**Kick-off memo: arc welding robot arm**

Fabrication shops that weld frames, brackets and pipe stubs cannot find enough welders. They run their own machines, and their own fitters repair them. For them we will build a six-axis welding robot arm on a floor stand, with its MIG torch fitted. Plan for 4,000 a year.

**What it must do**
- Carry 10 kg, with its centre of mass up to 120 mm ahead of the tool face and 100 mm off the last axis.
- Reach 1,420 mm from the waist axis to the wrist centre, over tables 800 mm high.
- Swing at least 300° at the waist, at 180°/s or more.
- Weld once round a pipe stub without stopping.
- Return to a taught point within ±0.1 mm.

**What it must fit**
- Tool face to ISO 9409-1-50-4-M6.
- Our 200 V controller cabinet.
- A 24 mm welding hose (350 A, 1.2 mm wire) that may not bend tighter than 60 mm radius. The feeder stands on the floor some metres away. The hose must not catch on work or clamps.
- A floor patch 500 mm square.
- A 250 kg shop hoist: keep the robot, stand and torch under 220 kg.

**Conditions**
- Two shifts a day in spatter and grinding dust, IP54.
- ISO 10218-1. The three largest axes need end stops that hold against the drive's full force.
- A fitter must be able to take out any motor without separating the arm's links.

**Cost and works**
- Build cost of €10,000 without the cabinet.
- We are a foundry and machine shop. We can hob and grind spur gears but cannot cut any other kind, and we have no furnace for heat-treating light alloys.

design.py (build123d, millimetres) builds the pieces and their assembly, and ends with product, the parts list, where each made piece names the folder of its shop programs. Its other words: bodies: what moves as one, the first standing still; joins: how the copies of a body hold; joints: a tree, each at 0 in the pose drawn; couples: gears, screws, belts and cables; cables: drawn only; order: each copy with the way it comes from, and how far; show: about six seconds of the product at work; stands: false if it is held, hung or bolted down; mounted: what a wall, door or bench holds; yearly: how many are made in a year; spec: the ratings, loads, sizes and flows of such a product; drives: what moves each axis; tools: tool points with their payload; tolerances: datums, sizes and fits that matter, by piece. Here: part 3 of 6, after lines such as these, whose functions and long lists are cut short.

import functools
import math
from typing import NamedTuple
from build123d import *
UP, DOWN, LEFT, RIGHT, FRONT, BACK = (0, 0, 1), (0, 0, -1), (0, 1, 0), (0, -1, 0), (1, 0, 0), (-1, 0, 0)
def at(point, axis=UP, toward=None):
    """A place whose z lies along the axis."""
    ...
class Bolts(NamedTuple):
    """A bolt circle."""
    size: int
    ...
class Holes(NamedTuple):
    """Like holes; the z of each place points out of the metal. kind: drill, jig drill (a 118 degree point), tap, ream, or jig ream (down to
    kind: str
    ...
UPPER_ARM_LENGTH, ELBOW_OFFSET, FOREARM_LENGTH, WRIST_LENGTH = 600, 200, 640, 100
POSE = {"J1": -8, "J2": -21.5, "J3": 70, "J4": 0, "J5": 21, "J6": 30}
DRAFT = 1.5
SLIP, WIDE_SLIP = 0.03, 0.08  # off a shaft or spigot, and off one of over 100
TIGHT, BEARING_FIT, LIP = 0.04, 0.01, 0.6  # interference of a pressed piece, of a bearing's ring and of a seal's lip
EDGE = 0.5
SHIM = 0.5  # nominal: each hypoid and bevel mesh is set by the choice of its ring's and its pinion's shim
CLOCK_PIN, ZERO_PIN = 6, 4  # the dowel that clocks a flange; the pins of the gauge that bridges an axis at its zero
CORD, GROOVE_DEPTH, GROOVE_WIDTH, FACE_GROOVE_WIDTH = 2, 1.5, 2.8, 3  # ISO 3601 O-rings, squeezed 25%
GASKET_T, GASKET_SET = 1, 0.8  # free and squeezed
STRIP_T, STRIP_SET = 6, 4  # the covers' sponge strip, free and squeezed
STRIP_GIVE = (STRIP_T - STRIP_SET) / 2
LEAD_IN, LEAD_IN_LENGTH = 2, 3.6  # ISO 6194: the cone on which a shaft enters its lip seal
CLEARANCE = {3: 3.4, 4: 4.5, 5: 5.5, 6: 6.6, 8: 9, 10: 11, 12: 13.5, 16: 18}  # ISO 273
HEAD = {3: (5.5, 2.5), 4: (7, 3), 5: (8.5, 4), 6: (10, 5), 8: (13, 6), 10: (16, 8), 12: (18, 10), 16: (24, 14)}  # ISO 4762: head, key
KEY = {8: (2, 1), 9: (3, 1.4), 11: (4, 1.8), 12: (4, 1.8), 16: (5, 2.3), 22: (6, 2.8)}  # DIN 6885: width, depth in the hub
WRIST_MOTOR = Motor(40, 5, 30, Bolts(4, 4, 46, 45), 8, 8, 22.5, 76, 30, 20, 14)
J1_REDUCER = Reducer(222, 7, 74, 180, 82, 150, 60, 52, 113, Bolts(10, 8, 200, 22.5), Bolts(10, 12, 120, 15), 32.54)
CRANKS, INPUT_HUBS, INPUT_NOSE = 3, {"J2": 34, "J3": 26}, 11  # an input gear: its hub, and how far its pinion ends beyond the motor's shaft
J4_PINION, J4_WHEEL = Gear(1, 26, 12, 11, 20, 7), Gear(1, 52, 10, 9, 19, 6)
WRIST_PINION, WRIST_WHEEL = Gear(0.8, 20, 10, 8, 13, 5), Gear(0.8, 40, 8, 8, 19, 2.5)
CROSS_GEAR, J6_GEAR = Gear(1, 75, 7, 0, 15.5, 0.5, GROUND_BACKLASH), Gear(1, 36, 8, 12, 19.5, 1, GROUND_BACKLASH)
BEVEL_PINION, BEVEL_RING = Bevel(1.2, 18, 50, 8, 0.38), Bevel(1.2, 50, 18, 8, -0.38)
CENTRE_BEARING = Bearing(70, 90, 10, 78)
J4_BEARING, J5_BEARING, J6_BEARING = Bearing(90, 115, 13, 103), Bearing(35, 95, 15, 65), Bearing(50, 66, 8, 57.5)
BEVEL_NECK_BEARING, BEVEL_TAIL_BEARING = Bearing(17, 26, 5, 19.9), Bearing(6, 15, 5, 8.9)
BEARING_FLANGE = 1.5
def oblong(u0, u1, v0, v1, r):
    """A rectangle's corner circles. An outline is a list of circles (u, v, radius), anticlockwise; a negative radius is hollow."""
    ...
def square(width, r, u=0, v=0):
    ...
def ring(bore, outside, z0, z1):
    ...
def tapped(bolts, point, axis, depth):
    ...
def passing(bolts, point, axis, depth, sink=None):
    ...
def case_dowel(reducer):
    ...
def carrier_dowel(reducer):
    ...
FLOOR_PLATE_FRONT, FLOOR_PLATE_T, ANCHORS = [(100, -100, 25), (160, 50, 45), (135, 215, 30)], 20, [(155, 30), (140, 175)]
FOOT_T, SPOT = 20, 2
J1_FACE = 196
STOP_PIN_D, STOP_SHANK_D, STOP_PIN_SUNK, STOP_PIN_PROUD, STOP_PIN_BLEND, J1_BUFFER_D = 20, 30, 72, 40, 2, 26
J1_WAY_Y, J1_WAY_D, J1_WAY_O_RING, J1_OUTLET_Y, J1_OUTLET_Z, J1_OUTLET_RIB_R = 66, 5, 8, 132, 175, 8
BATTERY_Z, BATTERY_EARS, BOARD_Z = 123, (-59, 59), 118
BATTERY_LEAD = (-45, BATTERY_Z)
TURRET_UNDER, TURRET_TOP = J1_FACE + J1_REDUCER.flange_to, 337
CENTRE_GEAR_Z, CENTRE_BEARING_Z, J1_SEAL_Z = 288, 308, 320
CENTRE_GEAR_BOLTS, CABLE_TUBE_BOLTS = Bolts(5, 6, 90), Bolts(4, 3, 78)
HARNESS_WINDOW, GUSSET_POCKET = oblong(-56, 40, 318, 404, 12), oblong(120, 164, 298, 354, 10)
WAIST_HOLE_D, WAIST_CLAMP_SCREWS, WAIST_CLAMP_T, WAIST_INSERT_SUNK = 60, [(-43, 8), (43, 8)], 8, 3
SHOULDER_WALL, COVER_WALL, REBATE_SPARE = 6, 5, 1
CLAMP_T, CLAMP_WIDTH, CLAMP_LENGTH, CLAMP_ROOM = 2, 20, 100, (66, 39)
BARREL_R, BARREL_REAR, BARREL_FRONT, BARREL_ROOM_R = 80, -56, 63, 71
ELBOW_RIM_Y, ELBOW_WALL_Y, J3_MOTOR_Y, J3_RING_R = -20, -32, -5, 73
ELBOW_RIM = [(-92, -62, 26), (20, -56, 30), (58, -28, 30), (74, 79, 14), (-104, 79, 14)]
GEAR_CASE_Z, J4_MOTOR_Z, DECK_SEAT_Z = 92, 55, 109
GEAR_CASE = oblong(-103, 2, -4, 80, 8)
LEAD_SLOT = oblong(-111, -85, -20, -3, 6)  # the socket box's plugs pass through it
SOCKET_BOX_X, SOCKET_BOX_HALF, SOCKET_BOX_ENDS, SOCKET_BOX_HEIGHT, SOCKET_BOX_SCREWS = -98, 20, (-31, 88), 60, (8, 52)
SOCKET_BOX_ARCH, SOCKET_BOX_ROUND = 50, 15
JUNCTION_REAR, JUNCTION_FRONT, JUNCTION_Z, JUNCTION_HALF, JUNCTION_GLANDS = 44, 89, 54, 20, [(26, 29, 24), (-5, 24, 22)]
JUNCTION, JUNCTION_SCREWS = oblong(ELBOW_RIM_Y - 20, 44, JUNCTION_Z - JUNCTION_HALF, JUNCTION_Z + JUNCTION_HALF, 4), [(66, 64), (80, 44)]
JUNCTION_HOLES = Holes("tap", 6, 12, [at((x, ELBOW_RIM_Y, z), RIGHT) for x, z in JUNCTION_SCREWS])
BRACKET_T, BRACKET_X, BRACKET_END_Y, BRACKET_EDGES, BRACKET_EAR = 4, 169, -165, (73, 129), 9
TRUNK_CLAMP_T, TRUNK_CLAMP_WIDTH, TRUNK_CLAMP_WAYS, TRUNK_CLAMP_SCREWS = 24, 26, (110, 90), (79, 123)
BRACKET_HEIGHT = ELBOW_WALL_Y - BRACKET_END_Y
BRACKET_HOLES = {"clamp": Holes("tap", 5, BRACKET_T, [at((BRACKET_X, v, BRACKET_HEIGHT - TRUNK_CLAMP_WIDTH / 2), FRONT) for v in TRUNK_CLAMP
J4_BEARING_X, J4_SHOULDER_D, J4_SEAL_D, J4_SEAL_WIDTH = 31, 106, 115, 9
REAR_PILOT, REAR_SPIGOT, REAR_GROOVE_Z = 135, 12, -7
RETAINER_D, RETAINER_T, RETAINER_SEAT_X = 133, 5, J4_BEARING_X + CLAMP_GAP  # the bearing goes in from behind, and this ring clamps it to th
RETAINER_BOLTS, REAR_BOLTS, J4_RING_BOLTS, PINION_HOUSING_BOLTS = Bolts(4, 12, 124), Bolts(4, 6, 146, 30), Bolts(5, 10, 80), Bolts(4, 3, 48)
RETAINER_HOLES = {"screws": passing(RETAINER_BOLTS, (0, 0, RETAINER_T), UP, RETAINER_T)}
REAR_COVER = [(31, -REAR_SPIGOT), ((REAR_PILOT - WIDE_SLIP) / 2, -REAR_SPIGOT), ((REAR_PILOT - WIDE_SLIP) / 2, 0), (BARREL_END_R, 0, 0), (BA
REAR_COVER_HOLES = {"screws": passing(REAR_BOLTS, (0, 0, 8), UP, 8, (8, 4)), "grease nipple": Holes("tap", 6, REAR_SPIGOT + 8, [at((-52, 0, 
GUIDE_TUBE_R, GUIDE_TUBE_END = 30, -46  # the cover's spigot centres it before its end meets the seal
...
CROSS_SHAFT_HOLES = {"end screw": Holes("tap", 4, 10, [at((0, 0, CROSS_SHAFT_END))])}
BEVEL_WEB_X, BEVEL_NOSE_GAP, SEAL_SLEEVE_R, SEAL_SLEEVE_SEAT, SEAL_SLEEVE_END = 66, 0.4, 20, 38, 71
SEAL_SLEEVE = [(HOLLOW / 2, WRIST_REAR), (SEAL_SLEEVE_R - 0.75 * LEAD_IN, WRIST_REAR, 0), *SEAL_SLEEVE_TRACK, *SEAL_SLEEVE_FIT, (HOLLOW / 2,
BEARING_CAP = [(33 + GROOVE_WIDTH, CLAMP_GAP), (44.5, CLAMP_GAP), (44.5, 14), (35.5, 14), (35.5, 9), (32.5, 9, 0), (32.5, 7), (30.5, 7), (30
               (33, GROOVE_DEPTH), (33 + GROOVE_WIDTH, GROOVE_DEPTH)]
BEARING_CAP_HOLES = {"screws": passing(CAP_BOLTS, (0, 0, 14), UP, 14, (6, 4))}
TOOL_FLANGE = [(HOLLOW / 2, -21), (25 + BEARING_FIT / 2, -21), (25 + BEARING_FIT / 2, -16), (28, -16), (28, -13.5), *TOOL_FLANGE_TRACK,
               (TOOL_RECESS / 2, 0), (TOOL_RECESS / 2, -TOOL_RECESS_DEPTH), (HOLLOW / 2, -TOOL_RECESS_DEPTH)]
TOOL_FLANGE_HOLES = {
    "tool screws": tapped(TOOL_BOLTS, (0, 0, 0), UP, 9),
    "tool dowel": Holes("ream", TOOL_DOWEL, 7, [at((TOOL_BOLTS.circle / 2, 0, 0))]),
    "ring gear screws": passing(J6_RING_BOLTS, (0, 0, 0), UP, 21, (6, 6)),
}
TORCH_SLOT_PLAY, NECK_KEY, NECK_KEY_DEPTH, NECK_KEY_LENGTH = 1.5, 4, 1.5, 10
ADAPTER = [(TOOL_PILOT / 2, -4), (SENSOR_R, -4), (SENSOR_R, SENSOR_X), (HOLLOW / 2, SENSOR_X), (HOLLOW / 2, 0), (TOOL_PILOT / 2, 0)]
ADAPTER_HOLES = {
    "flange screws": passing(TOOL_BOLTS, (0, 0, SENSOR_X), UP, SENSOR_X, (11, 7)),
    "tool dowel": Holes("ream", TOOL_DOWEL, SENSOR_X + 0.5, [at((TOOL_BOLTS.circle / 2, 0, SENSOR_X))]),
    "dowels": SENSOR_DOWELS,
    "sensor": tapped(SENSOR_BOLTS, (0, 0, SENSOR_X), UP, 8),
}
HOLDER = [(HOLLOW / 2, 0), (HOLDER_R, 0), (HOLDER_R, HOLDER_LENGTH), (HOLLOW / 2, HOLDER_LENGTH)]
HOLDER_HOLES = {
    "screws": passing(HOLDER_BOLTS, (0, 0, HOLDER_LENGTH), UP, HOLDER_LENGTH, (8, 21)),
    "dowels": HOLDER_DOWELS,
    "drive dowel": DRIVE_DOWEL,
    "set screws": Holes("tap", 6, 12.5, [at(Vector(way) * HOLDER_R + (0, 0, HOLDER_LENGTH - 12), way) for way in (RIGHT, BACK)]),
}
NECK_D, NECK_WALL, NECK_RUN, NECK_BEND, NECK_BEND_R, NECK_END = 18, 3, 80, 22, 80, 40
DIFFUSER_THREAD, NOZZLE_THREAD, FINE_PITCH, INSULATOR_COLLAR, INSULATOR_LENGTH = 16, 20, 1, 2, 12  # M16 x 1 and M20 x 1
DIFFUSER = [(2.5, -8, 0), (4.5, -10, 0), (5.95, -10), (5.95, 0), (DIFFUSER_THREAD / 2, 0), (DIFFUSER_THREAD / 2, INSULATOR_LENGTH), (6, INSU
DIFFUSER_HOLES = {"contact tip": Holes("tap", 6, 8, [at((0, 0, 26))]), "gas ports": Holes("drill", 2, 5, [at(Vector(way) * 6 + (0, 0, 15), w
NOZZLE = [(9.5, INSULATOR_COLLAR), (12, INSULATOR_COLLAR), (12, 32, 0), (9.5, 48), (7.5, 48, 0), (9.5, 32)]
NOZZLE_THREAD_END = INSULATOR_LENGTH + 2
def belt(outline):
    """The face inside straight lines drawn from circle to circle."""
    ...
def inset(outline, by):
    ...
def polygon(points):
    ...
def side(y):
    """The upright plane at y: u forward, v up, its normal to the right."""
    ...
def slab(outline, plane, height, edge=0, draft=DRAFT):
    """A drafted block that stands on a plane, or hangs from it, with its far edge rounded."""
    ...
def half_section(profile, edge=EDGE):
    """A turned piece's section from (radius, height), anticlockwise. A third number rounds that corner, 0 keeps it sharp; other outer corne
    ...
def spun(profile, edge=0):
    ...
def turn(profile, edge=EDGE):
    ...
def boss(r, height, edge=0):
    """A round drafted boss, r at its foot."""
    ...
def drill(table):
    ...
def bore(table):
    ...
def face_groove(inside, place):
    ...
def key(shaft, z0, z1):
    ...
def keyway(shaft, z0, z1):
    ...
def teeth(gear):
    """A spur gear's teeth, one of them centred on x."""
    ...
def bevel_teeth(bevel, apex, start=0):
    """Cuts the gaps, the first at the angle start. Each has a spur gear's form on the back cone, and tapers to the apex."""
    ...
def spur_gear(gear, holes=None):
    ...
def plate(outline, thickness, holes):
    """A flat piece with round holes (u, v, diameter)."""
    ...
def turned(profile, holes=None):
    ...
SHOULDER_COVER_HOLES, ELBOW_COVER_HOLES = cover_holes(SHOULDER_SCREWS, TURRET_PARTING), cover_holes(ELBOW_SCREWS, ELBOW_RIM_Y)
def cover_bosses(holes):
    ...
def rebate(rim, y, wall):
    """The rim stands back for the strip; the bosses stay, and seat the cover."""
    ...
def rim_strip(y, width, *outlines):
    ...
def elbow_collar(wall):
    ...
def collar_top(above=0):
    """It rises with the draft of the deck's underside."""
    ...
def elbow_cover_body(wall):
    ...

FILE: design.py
def elbow_notch(gap=STRIP_SET):
    """Where the junction box looks out of the cover: its outline, with a gap all round."""
    return Solid.extrude(Plane.YZ.offset(JUNCTION_FRONT) * belt(inset(JUNCTION, -gap)), (-14, 0, 0))


@functools.cache
def elbow_shell():
    return elbow_cover_body(0) - elbow_cover_body(COVER_WALL)


def make_elbow_cover():
    with BuildPart() as piece:
        add(elbow_shell())
        add(cover_bosses(ELBOW_COVER_HOLES))
        add([elbow_notch(), rebate(ELBOW_RIM, ELBOW_RIM_Y, COVER_WALL)], mode=Mode.SUBTRACT)
        drill(ELBOW_COVER_HOLES)
    return piece.part


def make_elbow_cover_seal():
    """One closed loop, along the rim, round the junction box and over the collar."""
    with BuildPart() as piece:
        add(elbow_shell())
        add(elbow_notch(STRIP_SET + STRIP_GIVE), mode=Mode.INTERSECT)
        add((elbow_collar(0) - elbow_collar(COVER_WALL)).split(collar_top(-STRIP_GIVE)))
        split(bisect_by=side(ELBOW_RIM_Y + STRIP_SET), keep=Keep.BOTTOM)
        add(rim_strip(ELBOW_RIM_Y, COVER_WALL, ELBOW_RIM, ELBOW_COLLAR))
        split(bisect_by=collar_top(STRIP_SET + STRIP_GIVE), keep=Keep.BOTTOM)
        add(elbow_notch(-STRIP_GIVE), mode=Mode.SUBTRACT)
    return piece.part


def bracket_outline(end):
    """From the junction box's screws to the strip's end."""
    low, high = BRACKET_EDGES
    return [*[(x, z, BRACKET_EAR) for x, z in JUNCTION_SCREWS], (150, low - 10, -10), (end, low, 0), (end, high, 0), (150, high - 10, 10)]


def make_harness_bracket():
    t = BRACKET_T
    section = half_section([(0, 0), (BRACKET_X, 0, 2 * t), (BRACKET_X, BRACKET_HEIGHT), (BRACKET_X - t, BRACKET_HEIGHT), (BRACKET_X - t, t, t), (0, t)], 0)
    with BuildPart() as piece:
        add(plate(bracket_outline(BRACKET_X), BRACKET_HEIGHT, [(x, z, CLEARANCE[JUNCTION_HOLES.d]) for x, z in JUNCTION_SCREWS]))
        extrude(Plane.XZ * section, 2 * BRACKET_EDGES[1], both=True, mode=Mode.INTERSECT)
        drill(BRACKET_HOLES)
    return piece.part


def retainer_blank():
    return spun(ring(J4_SHOULDER_D, RETAINER_D, 0, RETAINER_T))


def make_j4_retainer():
    with BuildPart() as piece:
        add(retainer_blank())
        drill(RETAINER_HOLES)
    return piece.part


def make_rear_cover():
    with BuildPart() as piece:
        turn(REAR_COVER)
        add(spun(ring(REAR_PILOT - 2 * GROOVE_DEPTH, REAR_PILOT, REAR_GROOVE_Z, REAR_GROOVE_Z + GROOVE_WIDTH)), mode=Mode.SUBTRACT)
        drill(REAR_COVER_HOLES)
    return piece.part


def make_guide_tube():
    return turned(GUIDE_TUBE)


def make_pinion_housing():
    return turned(PINION_HOUSING, PINION_HOUSING_HOLES)


def make_j4_pinion_spacer():
    return turned(J4_PINION_SPACER)


def make_j4_gear_case():
    with BuildPart() as piece:
        add(slab(GEAR_CASE, Plane.XY.offset(GEAR_CASE_Z), J4_MOTOR_Z - GEAR_CASE_Z))
        bore(GEAR_CASE_BORES)
        drill(GEAR_CASE_HOLES)
    return piece.part


def make_j4_pinion():
    return spur_gear(J4_PINION)


def make_j4_wheel():
    return spur_gear(J4_WHEEL)


# ---------------------------------------------------------------- forearm

def make_forearm_tube():
    return turned(FOREARM_TUBE, TUBE_HOLES)


def make_conduit():
    with BuildPart() as piece:
        with BuildSketch(Plane.XY.offset(CONDUIT_ENDS[0])):
            Circle(CONDUIT_D / 2)
            Circle(CONDUIT_D / 2 - CONDUIT_WALL, mode=Mode.SUBTRACT)
        extrude(amount=CONDUIT_ENDS[1] - CONDUIT_ENDS[0])
    return piece.part


def make_conduit_ring():
    """The wrist's leads lie in its slot. With the conduit out, their plugs pass through its bore, and each lead slips sideways through the gate."""
    with BuildPart() as piece:
        with BuildSketch() as slot:
            Circle(SEAM_BORE / 2)
            Circle(RING_NOTCH_R, mode=Mode.SUBTRACT)
            Rectangle(CONDUIT_RING_D, 2 * RING_NOTCH_HALF, align=(Align.MAX, Align.CENTER), mode=Mode.INTERSECT)
            Rectangle(SEAM_LEAD_R, RING_GATE, align=(Align.MAX, Align.CENTER))
            Circle((CONDUIT_D + CONDUIT_PLAY) / 2)
            fillet(slot.vertices().filter_by_position(Axis.X, -CONDUIT_RING_D, 0), 1)
        Cylinder(CONDUIT_RING_D / 2 + TIGHT, CONDUIT_RING_T, align=(Align.CENTER, Align.CENTER, Align.MIN))
        extrude(amount=CONDUIT_RING_T, mode=Mode.SUBTRACT)
    return piece.part


def make_j4_spacer():
    return turned(J4_SPACER)


SLEEVE = [(CASE_INNER, -CASE_R, 0), (0, 0, SLEEVE_R), (CASE_INNER, CASE_R, 0)]


def forearm_body(rear, outer):
    """The cable sleeve and the side case, from the seam at rear to the cover's face at outer."""
    lean = (CASE_INNER - outer) * math.tan(math.radians(DRAFT))
    above = [(rear, CASE_INNER), (PLINTH_X, CASE_INNER), (PLINTH_X - 9, PLINTH_Y, 10), (MOUTH_X + 4, PLINTH_Y, 20), (MOUTH_X - 4, CASE_R), (rear, CASE_R)]
    below = [(rear, CASE_INNER), (rear, outer + CASE_SLOPE_X - rear + CASE_OUTER - outer), (CASE_SLOPE_X + CASE_OUTER - outer, outer), (FOREARM_LENGTH + 60, outer), (FOREARM_LENGTH + 60, CASE_INNER)]
    with BuildPart() as sleeve:
        extrude(Plane.YZ.offset(rear) * belt(SLEEVE), PLINTH_X - rear, dir=FRONT)
        extrude(half_section(above, 0), 60, both=True, mode=Mode.INTERSECT)
        fillet([e for e in sleeve.edges() if (e @ 0.5).X > MOUTH_X - 10 and (e @ 0.5).Y > CASE_INNER + 1], 3)
    with BuildPart() as body:
        add(slab(case_outline(rear - 2 * lean, CASE_R), side(CASE_INNER), CASE_INNER - outer))
        extrude(polygon(below), 60, both=True, mode=Mode.INTERSECT)
        add([at((x, CASE_INNER, z), RIGHT) * boss(CASE_RIB_R, CASE_INNER - outer) for x, z in SIDE_COVER_SCREWS if x in CASE_RIBS])
        add(sleeve.part)
    return body.part


@functools.cache
def forearm_room():
    rear, cast = SEAM_SEAT_X, SEAM_SEAT_X + SPOT
    floors = [(rear, TROUGH_FLOOR), (rear, -80), (CASE_SLOPE_X + 10, CASE_OUTER), (FOREARM_LENGTH, CASE_OUTER), (FOREARM_LENGTH, SHELF_Y), (TROUGH_STEP_X, SHELF_Y), (TROUGH_STEP_X, TROUGH_FLOOR)]
    with BuildPart() as sleeve:
        add(at((0, 0, 0), FRONT) * spun([(0, cast), (SLEEVE_BORE_R, cast, 5), (SLEEVE_BORE_R, MOUTH_X + 30), (0, MOUTH_X + 30)]))
        split(bisect_by=side(PLINTH_Y), keep=Keep.BOTTOM)
    with BuildPart() as room:
        extrude(side(TROUGH_FLOOR) * belt(TROUGH), TROUGH_FLOOR - CASE_OUTER, dir=RIGHT)
        extrude(polygon(floors), 60, both=True, mode=Mode.INTERSECT)
        extrude(side(CHAMBER_Y) * belt(case_outline(BLOCK_FRONT - 10, 44)), CHAMBER_Y - CASE_OUTER, dir=RIGHT)
        extrude(side(SHELF_Y) * belt(BLOCK_PAD), SHELF_Y - BLOCK_Y, dir=RIGHT, mode=Mode.SUBTRACT)
        extrude(side(-20) * belt(LEAD_WINDOW), 30, dir=RIGHT)
        add(sleeve.part)
    return room.part


def make_forearm_housing():
    with BuildPart() as piece:
        add(forearm_body(SEAM_X, CASE_OUTER))
        add(forearm_room(), mode=Mode.SUBTRACT)
        add(at((SEAM_SEAT_X, 0, 0), FRONT) * spun(ring(0, SEAM_PILOT, 0, SEAM_SEAT_WIDTH)), mode=Mode.SUBTRACT)
        extrude(side(BULKHEAD_Y) * belt(BULKHEAD_SEAT), BULKHEAD_Y - CASE_OUTER, dir=RIGHT, mode=Mode.SUBTRACT)
        bore(FOREARM_BORES)
        drill(FOREARM_HOLES)
    return piece.part


def make_side_cover():
    return plate(SIDE_COVER, SIDE_COVER_T, [(x, z, CLEARANCE[4]) for x, z in SIDE_COVER_SCREWS])


def make_forearm_gasket():
    with BuildPart() as piece:
        add(plate(SIDE_COVER, GASKET_T, [(x, z, CLEARANCE[4]) for x, z in SIDE_COVER_SCREWS]))
        for window in GASKET_WINDOWS:
            extrude(belt(window), GASKET_T, dir=UP, mode=Mode.SUBTRACT)
    return piece.part


def block_body(rear, front, seat):
    """Its sides and its step lean in from the outer face."""
    height = BLOCK_INNER - BLOCK_OUTER
    plan = [(rear, BLOCK_INNER), (rear, BLOCK_OUTER), (front, BLOCK_OUTER), (front, seat), (BLOCK_STEP_X, seat), (BLOCK_STEP_X - 1, BLOCK_INNER, 2)]
    with BuildPart(mode=Mode.PRIVATE) as body:
        add(slab(oblong(rear - height, front + height, -BLOCK_HALF, BLOCK_HALF, 0), side(BLOCK_OUTER), -height, 2))
        extrude(half_section(plan, 0), 2 * BLOCK_HALF, both=True, mode=Mode.INTERSECT)
    return body.part


def make_drive_block():
    with BuildPart() as piece:
        add(block_body(BLOCK_REAR, BLOCK_FRONT, BLOCK_Y))
        bore(BLOCK_BORES)
        drill(BLOCK_HOLES)
    return piece.part


def make_motor_plate():
    with BuildPart() as piece:
        extrude(Plane.YZ.offset(MOTOR_PLATE_X) * belt(bulkhead(BULKHEAD_PLAY)), MOTOR_PLATE_T, dir=FRONT)
        with BuildSketch(Plane.YZ.offset(MOTOR_PLATE_X + MOTOR_PLATE_T / 2)):
            add(belt(BULKHEAD))
            add(belt(bulkhead(SEAL_SET)), mode=Mode.SUBTRACT)
        extrude(amount=SEAL_GROOVE / 2, both=True, mode=Mode.SUBTRACT)
        for y, z in WRIST_MOTORS.values():
            face_groove(WRIST_MOTOR_O_RING, at((MOTOR_PLATE_X, y, z), BACK))
        bore(MOTOR_PLATE_BORES)
        drill(MOTOR_PLATE_HOLES)
    return piece.part


def make_bulkhead_seal():
    with BuildPart() as piece:
        with BuildSketch():
            add(belt(bulkhead(-SEAL_SQUEEZE)))
            add(belt(bulkhead(SEAL_SET)), mode=Mode.SUBTRACT)
        extrude(amount=SEAL_T)
    return piece.part


def make_wrist_pinion_spacer():
    return turned(WRIST_PINION_SPACER)


def make_wrist_pinion():
    return spur_gear(WRIST_PINION)


def make_wrist_wheel():
    return spur_gear(WRIST_WHEEL)

# ---------------------------------------------------------------- wrist

def make_wrist_hub():
    with BuildPart() as piece:
        add(slab(WRIST_SIDE, side(WRIST_SPLIT), WRIST_SPLIT - HUB_PLATE_Y, 1))
        for d, y in ((HUB_SHOULDER_D, HUB_SHOULDER_Y), (J5_BEARING.bore - SLIP, HUB_END_Y)):
            with BuildSketch(side(HUB_PLATE_Y)):
                Circle(d / 2)
            extrude(amount=HUB_PLATE_Y - y)
        chamfer(piece.edges().group_by(Axis.Y)[0], EDGE)
        small, large, depth = V_RING_GROOVE
        add(at((0, HUB_PLATE_Y, 0), LEFT) * spun(ring(small, large, 0, depth)), mode=Mode.SUBTRACT)
        face_groove(HUB_O_RING, at((0, HUB_SHOULDER_Y, 0), RIGHT))
        bore(HUB_BORES)
        drill(HUB_HOLES)
    return piece.part


WRIST_RING = [(WRIST_SPLIT, -47.3, 0), (0, 0, WRIST_RING_R), (WRIST_SPLIT, 47.3, 0)]


@functools.cache
def wrist_skin():
    with BuildPart() as skin:
        extrude(Plane.YZ.offset(WRIST_REAR - 2) * belt(WRIST_RING), WRIST_FRONT + 2 - WRIST_REAR, dir=FRONT)
        split(bisect_by=Plane((WRIST_REAR, 0, 0), z_dir=(1, -math.tan(math.radians(DRAFT)), 0)))
        fillet(skin.faces().sort_by(Axis.X)[0].edges().sort_by(Axis.Y)[1:], 14)
        add(slab([(x + 2 * (r == 0), z, r) for x, z, r in WRIST_SIDE], side(WRIST_SPLIT), WRIST_SPLIT - WRIST_INNER, 3))
        split(bisect_by=Plane.YZ.offset(WRIST_FRONT), keep=Keep.BOTTOM)
    return skin.part


def make_wrist_housing():
    with BuildPart() as piece:
        add(wrist_skin())
        bore(WRIST_BORES)
        drill(WRIST_HOLES)
    return piece.part


def make_cross_shaft():
    with BuildPart() as piece:
        extrude(teeth(CROSS_GEAR), CROSS_GEAR.width, dir=UP)
        turn([(0, CROSS_GEAR.width), *CROSS_SHAFT[3:]])
        with BuildSketch(Plane.YZ.offset(CROSS_JOURNAL_R - 2.5)):  # DIN 6885 keyseat
            with Locations((0, CROSS_KEY_Z)):
                SlotOverall(CROSS_KEY_LENGTH, KEY[12][0], rotation=90)
        extrude(amount=3, mode=Mode.SUBTRACT)
        drill(CROSS_SHAFT_HOLES)
    return piece.part


def make_cross_spacer():
    return turned(CROSS_SPACER)


def make_j5_shim():
    with BuildPart() as piece:
        with BuildSketch():
            Circle(30)
            Circle(J5_BEARING.bore / 2 + 0.2, mode=Mode.SUBTRACT)
            with PolarLocations(J5_INNER_BOLTS.circle / 2, J5_INNER_BOLTS.count, J5_INNER_BOLTS.start):
                Circle(CLEARANCE[J5_INNER_BOLTS.size] / 2, mode=Mode.SUBTRACT)
        extrude(amount=SHIM)
    return piece.part


def make_j6_gear():
    return spur_gear(J6_GEAR)


def make_seal_sleeve():
    return turned(SEAL_SLEEVE)


def make_bearing_cap():
    return turned(BEARING_CAP, BEARING_CAP_HOLES)


def make_tool_flange():
    return turned(TOOL_FLANGE, TOOL_FLANGE_HOLES)


# ---------------------------------------------------------------- torch

def make_torch_adapter():
    return turned(ADAPTER, ADAPTER_HOLES)


def make_torch_holder():
    return turned(HOLDER, HOLDER_HOLES)


def swan_neck(bore, outside, start=0, beyond=0):
    with BuildPart() as piece:
        with BuildLine(Plane.XZ):
            Line((0, start), (0, NECK_RUN))
            bend = CenterArc((NECK_BEND_R, NECK_RUN), NECK_BEND_R, 180 - NECK_BEND, NECK_BEND)
            Line(bend @ 0, bend @ 0 - (bend % 0) * (NECK_END + beyond))
        with BuildSketch(Plane.XY.offset(start)):
            Circle(outside / 2)
            Circle(bore / 2, mode=Mode.SUBTRACT)
        sweep()
    return piece.part


def make_torch_neck():
    with BuildPart() as piece:
        add(swan_neck(NECK_D - 2 * NECK_WALL, NECK_D))
        with BuildSketch(side(NECK_D / 2)):
            SlotOverall(2 * NECK_KEY_LENGTH, NECK_KEY, rotation=90)
        extrude(amount=NECK_KEY_DEPTH, mode=Mode.SUBTRACT)
    return piece.part


def make_gas_diffuser():
    return turned(DIFFUSER, DIFFUSER_HOLES)


def make_gas_nozzle():
    with BuildPart() as piece:
        turn(NOZZLE)
        add(spun(ring(0, NOZZLE_THREAD, 0, NOZZLE_THREAD_END)), mode=Mode.SUBTRACT)
    return piece.part


# ---------------------------------------------------------------- bought: servo motors, flange face on z = 0, shaft upward

ENCODER_PLUG, PLUG_NOSE, RUNNING = 14, 5, 0.03


def motor_socket(motor, encoder):
    """The two sockets are staggered, as far as the way to the flange's screws allows."""
    aside = min((ENCODER_PLUG if encoder else motor.plug) / 2 + 1, motor.square / 2 - 15)
    if encoder:
        return at((motor.square / 2, -aside, -motor.stator - motor.brake - motor.encoder / 2), FRONT, UP)
    return at((motor.square / 2, aside, motor.plug - motor.stator), FRONT, UP)


def add_socket(place, size, depth):
    with Locations(place):
        Box(size, size, depth, align=(Align.CENTER, Align.CENTER, Align.MAX))
        Box(0.7 * size, 0.5 * size, 2 * PLUG_NOSE, mode=Mode.SUBTRACT)


def motor_frame(motor, top, length):
    across_corners = motor.bolts.circle - HEAD[motor.bolts.size][0] - 2
    with BuildSketch(Plane.XY.offset(top), mode=Mode.PRIVATE) as frame:
        Rectangle(motor.square, motor.square)
        Rectangle(across_corners, across_corners, rotation=45, mode=Mode.INTERSECT)
    extrude(frame.sketch, -length)


def rotor_profile(motor, play=0, gap=0):
    """Journals, magnet drum and brake disc."""
    journal, drum, disc = motor.shaft / 2 + 2 + play, 0.29 * motor.square + gap, 0.36 * motor.square + gap
    front, rear, brake = play - motor.flange - 6, 12 - motor.stator - play, -motor.stator - motor.brake / 2
    end = -motor.stator - motor.brake - motor.encoder / 2 - gap
    return [(0, end), (journal, end), (journal, brake - 2 - gap), (disc, brake - 2 - gap), (disc, brake + 2 + gap), (journal, brake + 2 + gap),
            (journal, rear), (drum, rear), (drum, front), (journal, front), (journal, motor.shoulder), (0, motor.shoulder)]


@functools.cache
def make_motor_stator(motor):
    with BuildPart() as piece:
        with BuildSketch():
            Rectangle(motor.square, motor.square)
            Circle(motor.bolts.circle / 2 + 1.25 * motor.bolts.size, mode=Mode.INTERSECT)
        extrude(amount=-motor.flange)
        motor_frame(motor, -motor.flange, motor.stator - motor.flange)
        turn([(0, 0), ((motor.pilot - SLIP) / 2, 0, 0), ((motor.pilot - SLIP) / 2, 3), (0, 3)])
        if motor.square > WRIST_MOTOR.square:  # the wrist motors' O-rings lie in the motor plate
            face_groove(motor.pilot + CORD, at((0, 0, 0)))
        add_socket(motor_socket(motor, False), motor.plug, motor.square / 4)
        add(spun(rotor_profile(motor, RUNNING, 0.5)), mode=Mode.SUBTRACT)
        drill({"screws": passing(motor.bolts, (0, 0, -motor.flange), DOWN, motor.flange)})
    return piece.part


SHAFT_SCREWS = {22: 6, 16: 5, 11: 4, 8: 3}
SHAFT_WASHERS = {22: (28, 2.5), 11: (16, 1.5), 8: (12, 0.8)}  # by the shaft: diameter and thickness


def shaft_end(motor):
    screw = SHAFT_SCREWS[motor.shaft]
    return Holes("tap", screw, 2.5 * screw, [at((0, 0, motor.shaft_length))])


@functools.cache
def make_motor_rotor(motor):
    with BuildPart() as piece:
        turn(rotor_profile(motor), 0)
        turn(ring(0, motor.shaft - SLIP / 2, 0, motor.shaft_length))
        key(motor.shaft, motor.shoulder + 2, motor.shaft_length - 2)
        drill({"end screw": shaft_end(motor)})
    return piece.part


@functools.cache
def make_motor_brake(motor):
    with BuildPart() as piece:
        motor_frame(motor, -motor.stator, motor.brake)
        add(spun(rotor_profile(motor, 0.5, 0.3)), mode=Mode.SUBTRACT)
    return piece.part


@functools.cache
def make_motor_encoder(motor):
    top, r = -motor.stator - motor.brake, min(0.37 * motor.square + 2, 45)
    with BuildPart() as piece:
        turn([(0, top - motor.encoder), (r - 2, top - motor.encoder, 4), (r, top), (0, top)], 0)
        add_socket(motor_socket(motor, True), ENCODER_PLUG, motor.square / 3)
        add(spun(rotor_profile(motor, 0.5, 0.5)), mode=Mode.SUBTRACT)
    return piece.part


@functools.cache
def make_plug(size):
    """An angled plug: its nose points down and its lead leaves along x."""
    with BuildPart() as piece:
        extrude(belt(oblong(-size / 2, size, -size / 2, size / 2, 2)), size, dir=UP)
        Box(0.7 * size + TIGHT, 0.5 * size + TIGHT, 2 * PLUG_NOSE)
    return piece.part


# ---------------------------------------------------------------- bought: cycloidal reducers, carrier's face on z = 0

THROW, CASE_NOSE = 1, 5


def levels(reducer):
    """Front bearing, both discs, rear bearing and planet gears: where each begins and ends."""
    return [[round(f * reducer.length) for f in span] for span in ((0.2, 0.33), (0.35, 0.52), (0.54, 0.7), (0.72, 0.85), (0.94, 1.03))]


def post_radius(reducer):
    return round(0.35 * (reducer.carrier - 8 - reducer.crank_circle))


def crank_places(reducer):
    return [Pos(p.position) for p in Bolts(0, CRANKS, reducer.crank_circle).on((0, 0, 0))]


def make_reducer_case(reducer):
    _, first, second, _, _ = levels(reducer)
    inside, spigot, groove = reducer.carrier / 2 + 4, (reducer.spigot - WIDE_SLIP) / 2, reducer.flange_to + 2.5
    with BuildPart() as piece:
        turn([(inside, CASE_NOSE), (spigot, CASE_NOSE), (spigot, reducer.flange_from), (reducer.flange_d / 2, reducer.flange_from), (reducer.flange_d / 2, reducer.flange_to),
              (spigot, reducer.flange_to), (spigot, reducer.length), (inside, reducer.length)])
        add(spun(ring(reducer.spigot - 2 * GROOVE_DEPTH, reducer.spigot, groove, groove + GROOVE_WIDTH)), mode=Mode.SUBTRACT)
        with BuildSketch(Plane.XY.offset(first[0])):
            with PolarLocations(inside, reducer.pins, 180 / reducer.pins):
                Circle(reducer.carrier / 60)
        extrude(amount=second[1] - first[0])
        drill({"screws": passing(reducer.case_bolts, (0, 0, reducer.flange_from), DOWN, reducer.flange_to - reducer.flange_from, (17, 17) if reducer == J1_REDUCER else None),
               "dowel": case_dowel(reducer)})
    return piece.part


def carrier_holes(reducer):
    holes = {"output": tapped(reducer.carrier_bolts, (0, 0, 0), DOWN, 1.5 * reducer.carrier_bolts.size), "dowel": carrier_dowel(reducer)}
    if reducer == J1_REDUCER:
        holes["cable tube"] = tapped(CABLE_TUBE_BOLTS, (0, 0, 0), DOWN, 9)
        holes["grease way"] = Holes("drill", J1_WAY_D, levels(reducer)[0][1], [at((0, J1_WAY_Y, 0), DOWN)])
    return holes


def make_reducer_carrier(reducer):
    front, _, _, rear, planets = levels(reducer)
    inside, r, post = reducer.bore / 2, (reducer.carrier - WIDE_SLIP) / 2, post_radius(reducer)
    with BuildPart() as piece:
        turn([(inside, 0), (r, 0), (r, front[0] - RUNNING), (r - 4, front[0] - RUNNING), (r - 4, front[1]), (inside, front[1])])
        with BuildSketch(Plane.XY.offset(front[1])):
            with PolarLocations(reducer.crank_circle / 2, CRANKS, 180 / CRANKS):
                Circle(post)
        extrude(amount=rear[0] - front[1])
        turn([(inside, rear[0]), (r - 4, rear[0]), (r - 4, rear[1] + RUNNING), (r, rear[1] + RUNNING), (r, planets[0] - 1), (inside, planets[0] - 1)])
        add([place * spun(ring(0, post, front[1], reducer.length)) for place in crank_places(reducer)], mode=Mode.SUBTRACT)
        if reducer == J1_REDUCER:
            add(spun(ring(0, CENTRE_BEARING.bore + 2 * RUNNING, rear[1] - 4, reducer.length)), mode=Mode.SUBTRACT)
            face_groove(J1_WAY_O_RING, at((0, J1_WAY_Y, 0), DOWN))
        face_groove(reducer.bore + 2 * CORD, at((0, 0, 0), DOWN))
        drill(carrier_holes(reducer))
    return piece.part


@functools.cache
def make_reducer_disc(reducer):
    _, (z0, z1), _, _, _ = levels(reducer)
    r, post = reducer.carrier / 2 + 3.7 - reducer.carrier / 60 - THROW, post_radius(reducer)
    with BuildPart() as piece:
        with BuildSketch():
            Circle(r)
            Circle(reducer.bore / 2 + 2 * THROW, mode=Mode.SUBTRACT)
            with PolarLocations(r + 0.5, reducer.pins - 1):
                Circle(reducer.carrier / 45, mode=Mode.SUBTRACT)
            with PolarLocations(reducer.crank_circle / 2, CRANKS):
                Circle(post / 2 + 2 * THROW, mode=Mode.SUBTRACT)
            with PolarLocations(reducer.crank_circle / 2, CRANKS, 180 / CRANKS):
                Circle(post + 2 * THROW, mode=Mode.SUBTRACT)
        extrude(amount=z1 - z0 - 1)
    return piece.part


def disc_places(reducer):
    return [Pos(way * THROW, 0, span[0]) for way, span in zip((1, -1), levels(reducer)[1:3])]


@functools.cache
def make_reducer_crank(reducer):
    front, first, _, _, planets = levels(reducer)
    with BuildPart() as piece:
        turn(ring(0, post_radius(reducer), front[1], planets[0]), 0)
        turn(ring(0, reducer.crank_circle - reducer.sun - 0.6, *planets), 0)
        add([place * spun(ring(0, post_radius(reducer) + 4 * THROW, 0, first[1] - first[0] - 1)) for place in disc_places(reducer)])
    return piece.part


@functools.cache
def make_main_bearing(reducer):
    z0, z1 = levels(reducer)[0]
    return turned(ring(reducer.carrier - 8 - WIDE_SLIP + 2 * RUNNING, reducer.carrier + 8, 0, z1 - z0))


def main_bearing_places(reducer):
    front, _, _, rear, _ = levels(reducer)
    return [Pos(0, 0, front[0]), Pos(0, 0, rear[1] - front[1] + front[0])]


def make_input_gear(axis, reducer, motor):
    """A keyed hub on the motor's shaft, with its pinion beyond the shaft's end."""
    end, hub, hole = motor.shaft_length, INPUT_HUBS[axis] / 2, CLEARANCE[shaft_end(motor).d] / 2
    with BuildPart() as piece:
        turn([(motor.shaft / 2, motor.shoulder + 0.5), (hub, motor.shoulder + 0.5), (hub, end + 2), (reducer.sun / 2, end + 2), (reducer.sun / 2, end + INPUT_NOSE),
              (hole, end + INPUT_NOSE), (hole, end), (motor.shaft / 2, end)], 0.3)
        keyway(motor.shaft, motor.shoulder, end - 1)
    return piece.part


SLEEVE_FLANGE = tapped(CENTRE_GEAR_BOLTS, (0, 0, CENTRE_GEAR_Z - J1_FACE), UP, 7)


def make_input_sleeve():
    _, _, _, rear, planets = levels(J1_REDUCER)
    foot, flange, top = rear[1] - 4 + RUNNING, CENTRE_GEAR_Z - J1_FACE, CENTRE_BEARING_Z + CENTRE_BEARING.width - J1_FACE
    inside, r, sun = J1_REDUCER.bore / 2, CENTRE_BEARING.bore / 2, J1_REDUCER.sun / 2
    return turned([(inside, foot), (r, foot), (r, planets[0]), (sun, planets[0]), (sun, flange - 7), (51, flange - 7), (51, flange), (r, flange), (r, top), (inside, top)], {"gear": SLEEVE_FLANGE})


# ---------------------------------------------------------------- bought: hypoid and bevel pairs, which a gear maker cuts, laps and sells as matched sets

def crown(profile, r, z, count, holes=None):
    """A ring gear with its face teeth at radius r and height z."""
    with BuildPart() as piece:
        turn(profile, 0.3)
        with Locations((0, 0, z)):
            with PolarLocations(r, count):
                Box(0.36 * r, 2.4 * r / count, 0.08 * r, rotation=(0, 0, 30), mode=Mode.SUBTRACT)
        drill(holes or {})
    return piece.part


def make_j4_ring_gear():
    """It stands clear of the tube's end, so that its screws clamp the spacer and the bearing. A shoulder in its bore backs the rear seal."""
    profile = [(45.02, 0), (66, 0), (66, 14.5, 0), (50, 14.5, 0), (50, 11), (45, 11), (45, J4_RING_WEB), (35, J4_RING_WEB), (35, J4_SEAL_SHOULDER), (32, J4_SEAL_SHOULDER), (32, 3.4), (45.02, 3.4)]
    return crown(profile, 58, 14.5, 72, {"screws": passing(J4_RING_BOLTS, (0, 0, J4_RING_WEB), UP, J4_RING_WEB)})


def make_j5_ring_gear():
    """Its hub is ground as the seal's track."""
    track, back = J5_SEAL_SHAFT / 2, J5_SEAL_WIDTH + 0.6
    profile = [(17.5, SHIM), (track - LEAD_IN, SHIM, 0), (track, SHIM + LEAD_IN_LENGTH, 0), (track, back), (36, back), (36, 10, 0), (28, 10, 0), (28, 6), (17.5, 6)]
    return crown(profile, 32, 10, 77, {"screws": passing(J5_INNER_BOLTS, (0, 0, 6), UP, 6)})


def make_j6_ring_gear():
    with BuildPart() as piece:
        add(crown([(6, SHIM - 24.5), (7.8, SHIM - 24.5), (7.8, -23.5), (12, -23.5), (12, -2), (28, -2), (28, -4, 0), (36, -4, 0), (36, 4), (9, 4), (9, 0), (6, 0)], 32, -4, 54))
        keyway(12, -25, 0)
    return piece.part


PINION_END = Holes("tap", 4, 10, [at((0, 0, 0.3), DOWN)])


@functools.cache
def make_hypoid_pinion(wheel, bearing, collar, head, length, head_r):
    """From the spur wheel's outer face: its seat, the journal, a collar and the head."""
    seat, shoulder, journal, collar_r = (wheel.bore - SLIP) / 2, wheel.width + wheel.hub + 0.3, (bearing.bore + BEARING_FIT) / 2, bearing.split / 2 - 0.3
    with BuildPart() as piece:
        turn([(0, 0.3), (seat, 0.3), (seat, shoulder), (journal, shoulder), (journal, collar), (collar_r, collar), (collar_r, head - 2, 0), (head_r, head, 0), (head_r - 0.5, length), (0, length)], 0.3)
        key(wheel.bore, 1.5, shoulder - 1.5)
        drill({"end screw": PINION_END})
    return piece.part


BEVEL_RING_HOLES = tapped(J6_RING_BOLTS, (0, 0, WRIST_FRONT), UP, 8)


def make_bevel_ring():
    """Nothing stands above its root cone, so the cutter runs out at both ends."""
    toe_foot, toe, heel = (BEVEL_RING.corner(inward, height, BEVEL_X) for inward, height in ((BEVEL_RING.width, -1.4), (BEVEL_RING.width, 1), (0, 1)))
    shoulder, front = WRIST_FRONT - 3 - SHIM, WRIST_FRONT - BEVEL_NOSE_GAP
    with BuildPart() as piece:
        turn([(SEAL_SLEEVE_SEAT / 2, BEVEL_WEB_X), (toe_foot[0], BEVEL_WEB_X), toe_foot, toe, heel, (heel[0], shoulder - 1), (28, shoulder - 1), (28, shoulder), (25, shoulder), (25, front),
              (HOLLOW / 2, front), (HOLLOW / 2, SEAL_SLEEVE_END), (SEAL_SLEEVE_SEAT / 2, SEAL_SLEEVE_END)])
        drill({"screws": BEVEL_RING_HOLES})
        bevel_teeth(BEVEL_RING, BEVEL_X, 180 - POSE["J6"])
    return piece.part


def make_bevel_pinion():
    """Head, neck journal, the spur gear's seat and tail journal. The head is 24.7 over its tips, and passes the neck bearing's seat."""
    neck, seat, tail = (BEVEL_NECK_BEARING.bore + BEARING_FIT) / 2, (J6_GEAR.bore + TIGHT / 2) / 2, (BEVEL_TAIL_BEARING.bore + BEARING_FIT / 2) / 2
    width, shoulder, end = J6_GEAR.width, J6_GEAR.width + 1 - SHIM, J6_GEAR.width + 1 + BEVEL_TAIL_BEARING.width
    head = [BEVEL_PINION.corner(inward, height, CROSS_GEAR_Y) for inward, height in ((BEVEL_PINION.width, 1), (0, 1), (0, -1.4))]
    with BuildPart() as piece:
        turn([(0, head[0][1]), *head, (head[2][0], -6), (neck, -6), (neck, -1.3), (seat, -1.3), (seat, width), (4.2, width), (4.2, shoulder), (tail, shoulder), (tail, end), (0, end)], 0.3)
        key(J6_GEAR.bore, -0.5, width - 0.5)
        bevel_teeth(BEVEL_PINION, CROSS_GEAR_Y, 180 / BEVEL_PINION.teeth)
    return piece.part


def make_parallel_key():
    with BuildPart() as piece:
        with BuildSketch():
            SlotOverall(CROSS_KEY_LENGTH, KEY[12][0])
        extrude(amount=KEY[12][0])
    return piece.part


# ---------------------------------------------------------------- bought: bearings, seals, fasteners and fittings

def ball_track(bearing, play=0):
    return Pos(0, 0, bearing.width / 2) * Solid.make_torus((bearing.bore + bearing.outside) / 4, bearing.width / 4 + play)


@functools.cache
def make_inner_ring(bearing):
    holes = {"screws": passing(J5_INNER_BOLTS, (0, 0, 0), DOWN, bearing.width)} if bearing == J5_BEARING else None
    with BuildPart() as piece:
        turn(ring(bearing.bore, bearing.split, 0, bearing.width), 0.2)
        if bearing == CENTRE_BEARING:
            add(ball_track(bearing))
        drill(holes or {})
    return piece.part


@functools.cache
def make_outer_ring(bearing):
    with BuildPart() as piece:
        turn(ring(bearing.split + 2 * RUNNING, bearing.outside, 0, bearing.width), 0.3)
        if bearing == CENTRE_BEARING:
            add(ball_track(bearing, RUNNING), mode=Mode.SUBTRACT)
        if bearing.flange:
            turn(ring(bearing.outside - 2, bearing.flange, 0, BEARING_FLANGE), 0)
        if bearing == J5_BEARING:
            drill({"screws": passing(J5_OUTER_BOLTS, (0, 0, bearing.width), UP, bearing.width, (8, 4))})
    return piece.part


@functools.cache
def make_lip_seal(shaft, outside, width):
    r0, r1, t = (shaft - LIP) / 2, outside / 2, (outside - shaft) / 7
    with BuildPart() as piece:
        turn([(r0, 0), (r1, 0), (r1, width), (r1 - t, width), (r1 - t, t), (r0 + t, t), (r0 + t, width - 1), (r0, width - 1)], 0)
    return piece.part


def make_v_ring():
    """Its body is stretched on the shoulder, and its lip presses on the bearing's outer ring."""
    r, width = (HUB_SHOULDER_D - LIP) / 2, HUB_PLATE_Y - HUB_SHOULDER_Y + V_RING_GROOVE[2] + LIP / 2
    body, lip = r + V_RING_SECTION, r + V_RING_SECTION + 1
    with BuildPart() as piece:
        turn([(r, 0), (body, 0), (body, 4.5), (r + 1.8, 4.5), (lip, width - 1), (lip - 0.4, width), (r, 5.2)], 0)
    return piece.part


@functools.cache
def make_o_ring(inside):
    with BuildPart() as piece:
        Torus((inside + CORD) / 2, CORD / 2)
    return piece.part


def hex_socket(z, across, depth):
    with BuildSketch(Plane.XY.offset(z), mode=Mode.PRIVATE) as socket:
        RegularPolygon(across / 2, 6, major_radius=False)
    extrude(socket.sketch, -depth, mode=Mode.SUBTRACT)


@functools.cache
def make_screw(standard, d, length):
    head, across = HEAD[d]
    r, tip = d / 2, min(0.12 * d, 0.6)
    top, across, depth = {
        "ISO4762": ([(head / 2, 0), (head / 2, 0.9 * d), (0.45 * head, d), (0, d)], across, 0.55 * d),
        "ISO7380": ([(0.95 * d, 0), (0.95 * d, 0.08 * d), (0.86 * d, 0.22 * d), (0.45 * d, 0.55 * d), (0, 0.55 * d)], 0.625 * d, 0.33 * d),
        "ISO4026": ([(0, 0)], d / 2, 0.45 * d)}[standard]
    with BuildPart() as piece:
        turn([(0, -length), (r - tip, -length), (r, tip - length), (r, 0), *top], 0)
        hex_socket(top[-1][1], across, depth)
    return piece.part


@functools.cache
def make_washer(hole, outside, thickness):
    with BuildPart() as piece:
        turn(ring(hole, outside, 0, thickness), 0)
    return piece.part


def make_shaft_washer(shaft):
    return make_washer(CLEARANCE[SHAFT_SCREWS[shaft]], *SHAFT_WASHERS[shaft])


@functools.cache
def make_dowel(d, length):
    return turned(ring(0, d, 0, length))


@functools.cache
def make_diamond_pin(d=CLOCK_PIN, length=2 * CLOCK_PIN, shank=None):
    """Its two lands clock a flange, and leave the centring to a spigot or a round dowel."""
    with BuildPart() as piece:
        turn(ring(0, d - SLIP, 0, length))
        with BuildSketch():
            Polygon((0.4 * d, 0), (0, 0.6 * d), (-0.4 * d, 0), (0, -0.6 * d))
        extrude(amount=length, mode=Mode.INTERSECT)
        turn(ring(0, d + BEARING_FIT, 0, shank or length / 2))
    return piece.part


@functools.cache
def make_floor_anchor():
    """What stands above the floor: stud, washer and nut."""
    with BuildPart() as piece:
        turn(ring(0, 16, 0, FLOOR_PLATE_T + 22))
        turn(ring(0, 30, FLOOR_PLATE_T, FLOOR_PLATE_T + 3), 0)
        with BuildSketch(Plane.XY.offset(FLOOR_PLATE_T + 3)):
            RegularPolygon(12, 6, major_radius=False)
        extrude(amount=14)
    return piece.part


def make_buffer(buffer):
    d, height, spigot, length, screw, grip = buffer
    hole, sink, fit = CLEARANCE[screw] / 2, HEAD[screw][0] / 2 + 0.5, (spigot - SLIP) / 2
    return turned([(hole, -length), (fit, -length), (fit, 0), (d / 2, 0), (d / 2, height, 3), (sink, height), (sink, grip), (hole, grip)])


def make_j1_buffer():
    return turned([(STOP_PIN_D / 2 - 0.2, 0), (J1_BUFFER_D / 2, 0), (J1_BUFFER_D / 2, STOP_PIN_PROUD, 2), (STOP_PIN_D / 2 - 0.2, STOP_PIN_PROUD)])


@functools.cache
def make_base_socket(socket):
    """Its back shell clamps the leads."""
    r = socket.d / 2
    with BuildPart() as piece:
        extrude(belt(square(socket.flange, 4)), 3, dir=UP)
        turn([(0, -24), (r, -24), (r, 22), (r - 2.5, 22), (r - 2.5, 8), (0, 8)])
        with Locations(Rot(0, 0, socket.key_angle) * Pos(r - 2.5, 0, 14)):
            Box(3, 3, 12)
        for count, d, circle in socket.contacts:
            with Locations(*Bolts(0, count, circle).on((0, 0, 12))):
                Cylinder(d / 2, 8)
        face_groove(socket.d + CORD, at((0, 0, 0), DOWN))
        drill({"screws": passing(socket.bolts, (0, 0, 3), UP, 3)})
    return piece.part


LEAD_O_RING = 11


def make_battery_box():
    with BuildPart() as piece:
        add(plate(oblong(-65, 65, -8, 8, 4), 3, [(u, 0, CLEARANCE[4]) for u in BATTERY_EARS]))
        add(slab(oblong(-54, 54, -27, 27, 6), Plane.XY, 36, 3))
        with Locations((BATTERY_LEAD[0], 0, 0)):
            Cylinder(5, 10)
        face_groove(LEAD_O_RING, at((BATTERY_LEAD[0], 0, 0), DOWN))
    return piece.part


WAIST_CABLES = [(-13, 13, 10), (0, 19, 6), (17, -2, 10), (13, 13, 6), (-10, -10, 16), (7, -15, 12)]  # x, y and diameter of each in the cable tube


def make_grommet(opening, lip, depth, leads, over=1):
    """A split rubber block, larger all round than its cast opening, with a way (u, v, diameter) for each lead."""
    with BuildPart() as piece:
        extrude(belt(inset(opening, -over)), depth, dir=DOWN)
        extrude(belt(lip), 2, dir=UP)
        for u, v, d in leads:
            with Locations((u, v)):
                Hole(d / 2)
    return piece.part


BEND, WAIST_TOP = 3.2, 341  # a lead's least radius, in diameters; where the trunks begin to bend
SLOT_Y, WINDOW_X, BUSH_LEAD_R, SEAM_LEAD_R, LEAD_ANGLES = -12, 344, 22.5, 24.7, (-24, -8, 8, 24)
TRUNK_WAYS = [(x, WAIST_TOP + BEND * d, d) for x, _, d in WAIST_CABLES[4:]]
ELBOW_WAYS = [(x, SLOT_Y, d) for x, d in ((-104, 9), (-92, 7))]
WRIST_WAYS = [(WINDOW_X, z, 5) for z in (9, 3, -3, -9)]
CLAMP_WAYS, HOSE_D, HOSE_WAY, INSERT_WIDTH = [(13, 11, 16), (23.5, 27, 12)], 24, (-13.5, 19.5), CLAMP_WIDTH + 6


def make_waist_clamp():
    """It stands on two feet, and its cone drives the insert into the turret's hole and closes it on the leads."""
    r = WAIST_HOLE_D / 2
    with BuildPart() as piece:
        with BuildSketch(Plane.XY.offset(1)):
            Circle(r + 3)
            for x, y in WAIST_CLAMP_SCREWS:
                add(belt([(0, 0, 20), (x, y, 6)]))
        extrude(amount=WAIST_CLAMP_T - 1)
        add([Pos(x, y) * spun(ring(0, 11, -SPOT, 2)) for x, y in WAIST_CLAMP_SCREWS])
        add(spun([(0, 0), (r + 1, 0), (r - 2.5, WAIST_CLAMP_T), (0, WAIST_CLAMP_T)]), mode=Mode.SUBTRACT)
        with Locations(*WAIST_CLAMP_SCREWS):
            Hole(CLEARANCE[5] / 2)
    return piece.part


def make_waist_insert():
    """It grips all six leads above the cable tube, and shuts the base off from the motors' room."""
    r = WAIST_HOLE_D / 2 + 0.5
    with BuildPart() as piece:
        turn([(0, -WAIST_INSERT_SUNK), (r, -WAIST_INSERT_SUNK), (r, 0), (r + 1, 0, 0), (r - 2.5, WAIST_CLAMP_T, 0), (0, WAIST_CLAMP_T)])
        for x, y, d in WAIST_CABLES:
            with Locations((x, y)):
                Hole(d / 2 - 0.2)
    return piece.part


def make_turret_grommet():
    return make_grommet([(-54, TURRET_TOP + 1, 2), (38, TURRET_TOP + 1, 2), *HARNESS_WINDOW[2:]], oblong(-61, 45, TURRET_TOP, 409, 6), 8, TRUNK_WAYS)


def make_elbow_grommet():
    return make_grommet(LEAD_SLOT, inset(LEAD_SLOT, -3), 12, ELBOW_WAYS, 0.5)


def make_forearm_grommet():
    return make_grommet(LEAD_WINDOW, oblong(329, 376, -27, 27, 3), 6, WRIST_WAYS)


@functools.cache
def make_clamp_insert():
    """It fills the strap and stands out on both sides of it. It grips the trunks; the hose slides in a flared way."""
    width, height = CLAMP_ROOM
    with BuildPart() as piece:
        add(plate(oblong(-width / 2, width / 2, 0, height + 1, 2), INSERT_WIDTH, CLAMP_WAYS))
        with Locations(HOSE_WAY):
            Hole(HOSE_D / 2 + 0.5)
        fillet(piece.edges(Select.LAST).filter_by(GeomType.CIRCLE), 2.5)
    return piece.part


LUG_BARREL = (7, 0, 11)


def make_earth_lug():
    x, _, height = LUG_BARREL
    with BuildPart() as piece:
        add(plate([(0, 0, 5), (x, 0, 2.3)], 1, [(0, 0, 5.3)]))
        add(Pos(x, 0) * spun(ring(0, 4.4, 0, height)))
    return piece.part


def make_cable_bush():
    """It fills the guide tube and covers both of its edges. It grips the conduit's end, and has a way beside it for each lead."""
    seat, mouth, end = CONDUIT_D / 2 - 0.5, CONDUIT_D / 2 - CONDUIT_WALL, BARREL_REAR - CONDUIT_ENDS[0]
    ways = Holes("drill", 5, 75, [Rot(0, 0, angle) * Pos(BUSH_LEAD_R, 0, 16) for angle in LEAD_ANGLES])
    return turned([(seat, GUIDE_TUBE_END - 7), (27.6, GUIDE_TUBE_END - 7, 0), (27.6, 12), (34, 12), (34, 16, 2), (mouth, 16, 2), (mouth, end, 0), (seat, end)], {"leads": ways})


LINER_MOUTH_X, TRUMPET_X, TRUMPET_ANGLE = 29, 39, 7


def make_hose_liner():
    """It lines the wrist's bore and ends behind the tool flange's recess. Its mouth is a trumpet of the hose's least radius."""
    inside, outside, end = HOSE_D / 2 + 0.3, HOLLOW / 2 + 0.1, WRIST_LENGTH - TOOL_RECESS_DEPTH - 0.5
    mouth = inside + (TRUMPET_X - LINER_MOUTH_X) * math.tan(math.radians(TRUMPET_ANGLE))
    return turned([(inside, TRUMPET_X, 3 * HOSE_D), (mouth, LINER_MOUTH_X, 4), (26, LINER_MOUTH_X, 1), (26, WRIST_REAR - 2), (19.5, WRIST_REAR - 2), (19.5, WRIST_REAR, 0),
                   (outside, WRIST_REAR), (outside, end), (inside, end)])

def make_junction_box():
    """Its leads leave on the motors' side, through grommets in its rear wall and floor."""
    with BuildPart() as piece:
        extrude(Plane.YZ.offset(JUNCTION_REAR) * belt(JUNCTION), JUNCTION_FRONT - JUNCTION_REAR, dir=FRONT)
        split(bisect_by=side(ELBOW_RIM_Y), keep=Keep.BOTTOM)
        for y, across, length in JUNCTION_GLANDS:
            place = at((JUNCTION_FRONT, y, JUNCTION_Z), FRONT, UP)
            add(place * spun([(0, 0), (across / 2 - 1, 0), (across / 2 - 1, length, 4), (0, length)]))
            for start, height in ((0, 4), (length - 18, 9)):
                with BuildSketch(Plane(place).offset(start)):
                    RegularPolygon(across / 2, 6, major_radius=False)
                extrude(amount=height)
        drill({"screws": JUNCTION_HOLES})
    return piece.part


def make_trunk_clamp():
    """Its two screws close its halves on the trunks."""
    with BuildPart() as piece:
        add(plate(oblong(0, TRUNK_CLAMP_T, *BRACKET_EDGES, 1), TRUNK_CLAMP_WIDTH, []))
        for z, (_, _, d) in zip(TRUNK_CLAMP_WAYS, TRUNK_WAYS):
            with Locations((TRUNK_CLAMP_T / 2, z)):
                Hole(d / 2 - 0.2)
            fillet(piece.edges(Select.LAST).filter_by(GeomType.CIRCLE), 2.5)
        drill({"screws": Holes("drill", CLEARANCE[5], TRUNK_CLAMP_T, [at((TRUNK_CLAMP_T, z, TRUNK_CLAMP_WIDTH / 2), FRONT) for z in TRUNK_CLAMP_SCREWS])})
    return piece.part


WRIST_SOCKETS = [at((SOCKET_BOX_X - SOCKET_BOX_HALF - 2, y, DECK_SEAT_Z + 18), BACK, UP) for y in (0, 20, 40, 60)]


def make_socket_box():
    """An arched die-cast hood on the grommet's lip. It has a keyed socket for each of the wrist's leads, and a capped one for the tool."""
    x, (right, left), deck, r = SOCKET_BOX_X, SOCKET_BOX_ENDS, Plane.XY.offset(DECK_SEAT_Z), SOCKET_BOX_ARCH
    spring = DECK_SEAT_Z + SOCKET_BOX_HEIGHT - r
    with BuildPart() as piece:
        extrude(Plane.YZ.offset(x) * belt([(right, DECK_SEAT_Z, 0), (left, DECK_SEAT_Z, 0), (left - r, spring, r), (right + r, spring, r)]), SOCKET_BOX_HALF, both=True)
        fillet([e for e in piece.edges() if abs((e @ 0.5).X - x) > 1 and (e @ 0.5).Z > DECK_SEAT_Z + 1], SOCKET_BOX_ROUND)
        extrude(deck * belt(inset(LEAD_SLOT, -4)), 2 * GASKET_SET, dir=UP, mode=Mode.SUBTRACT)
        add(Pos(x, left - r, spring) * Rot(-45, 0, 0) * spun([(0, r - 8), (9, r - 8), (9, r + 2), (12, r + 2), (12, r + 12, 4), (0, r + 12)]))
        for place in WRIST_SOCKETS:
            add_socket(place, ENCODER_PLUG, 2 * PLUG_NOSE)
        drill({"screws": Holes("drill", CLEARANCE[4], SOCKET_BOX_HEIGHT, [at((x, y, DECK_SEAT_Z + SOCKET_BOX_HEIGHT)) for y in SOCKET_BOX_SCREWS], (9, SOCKET_BOX_HEIGHT - 3))})
    return piece.part
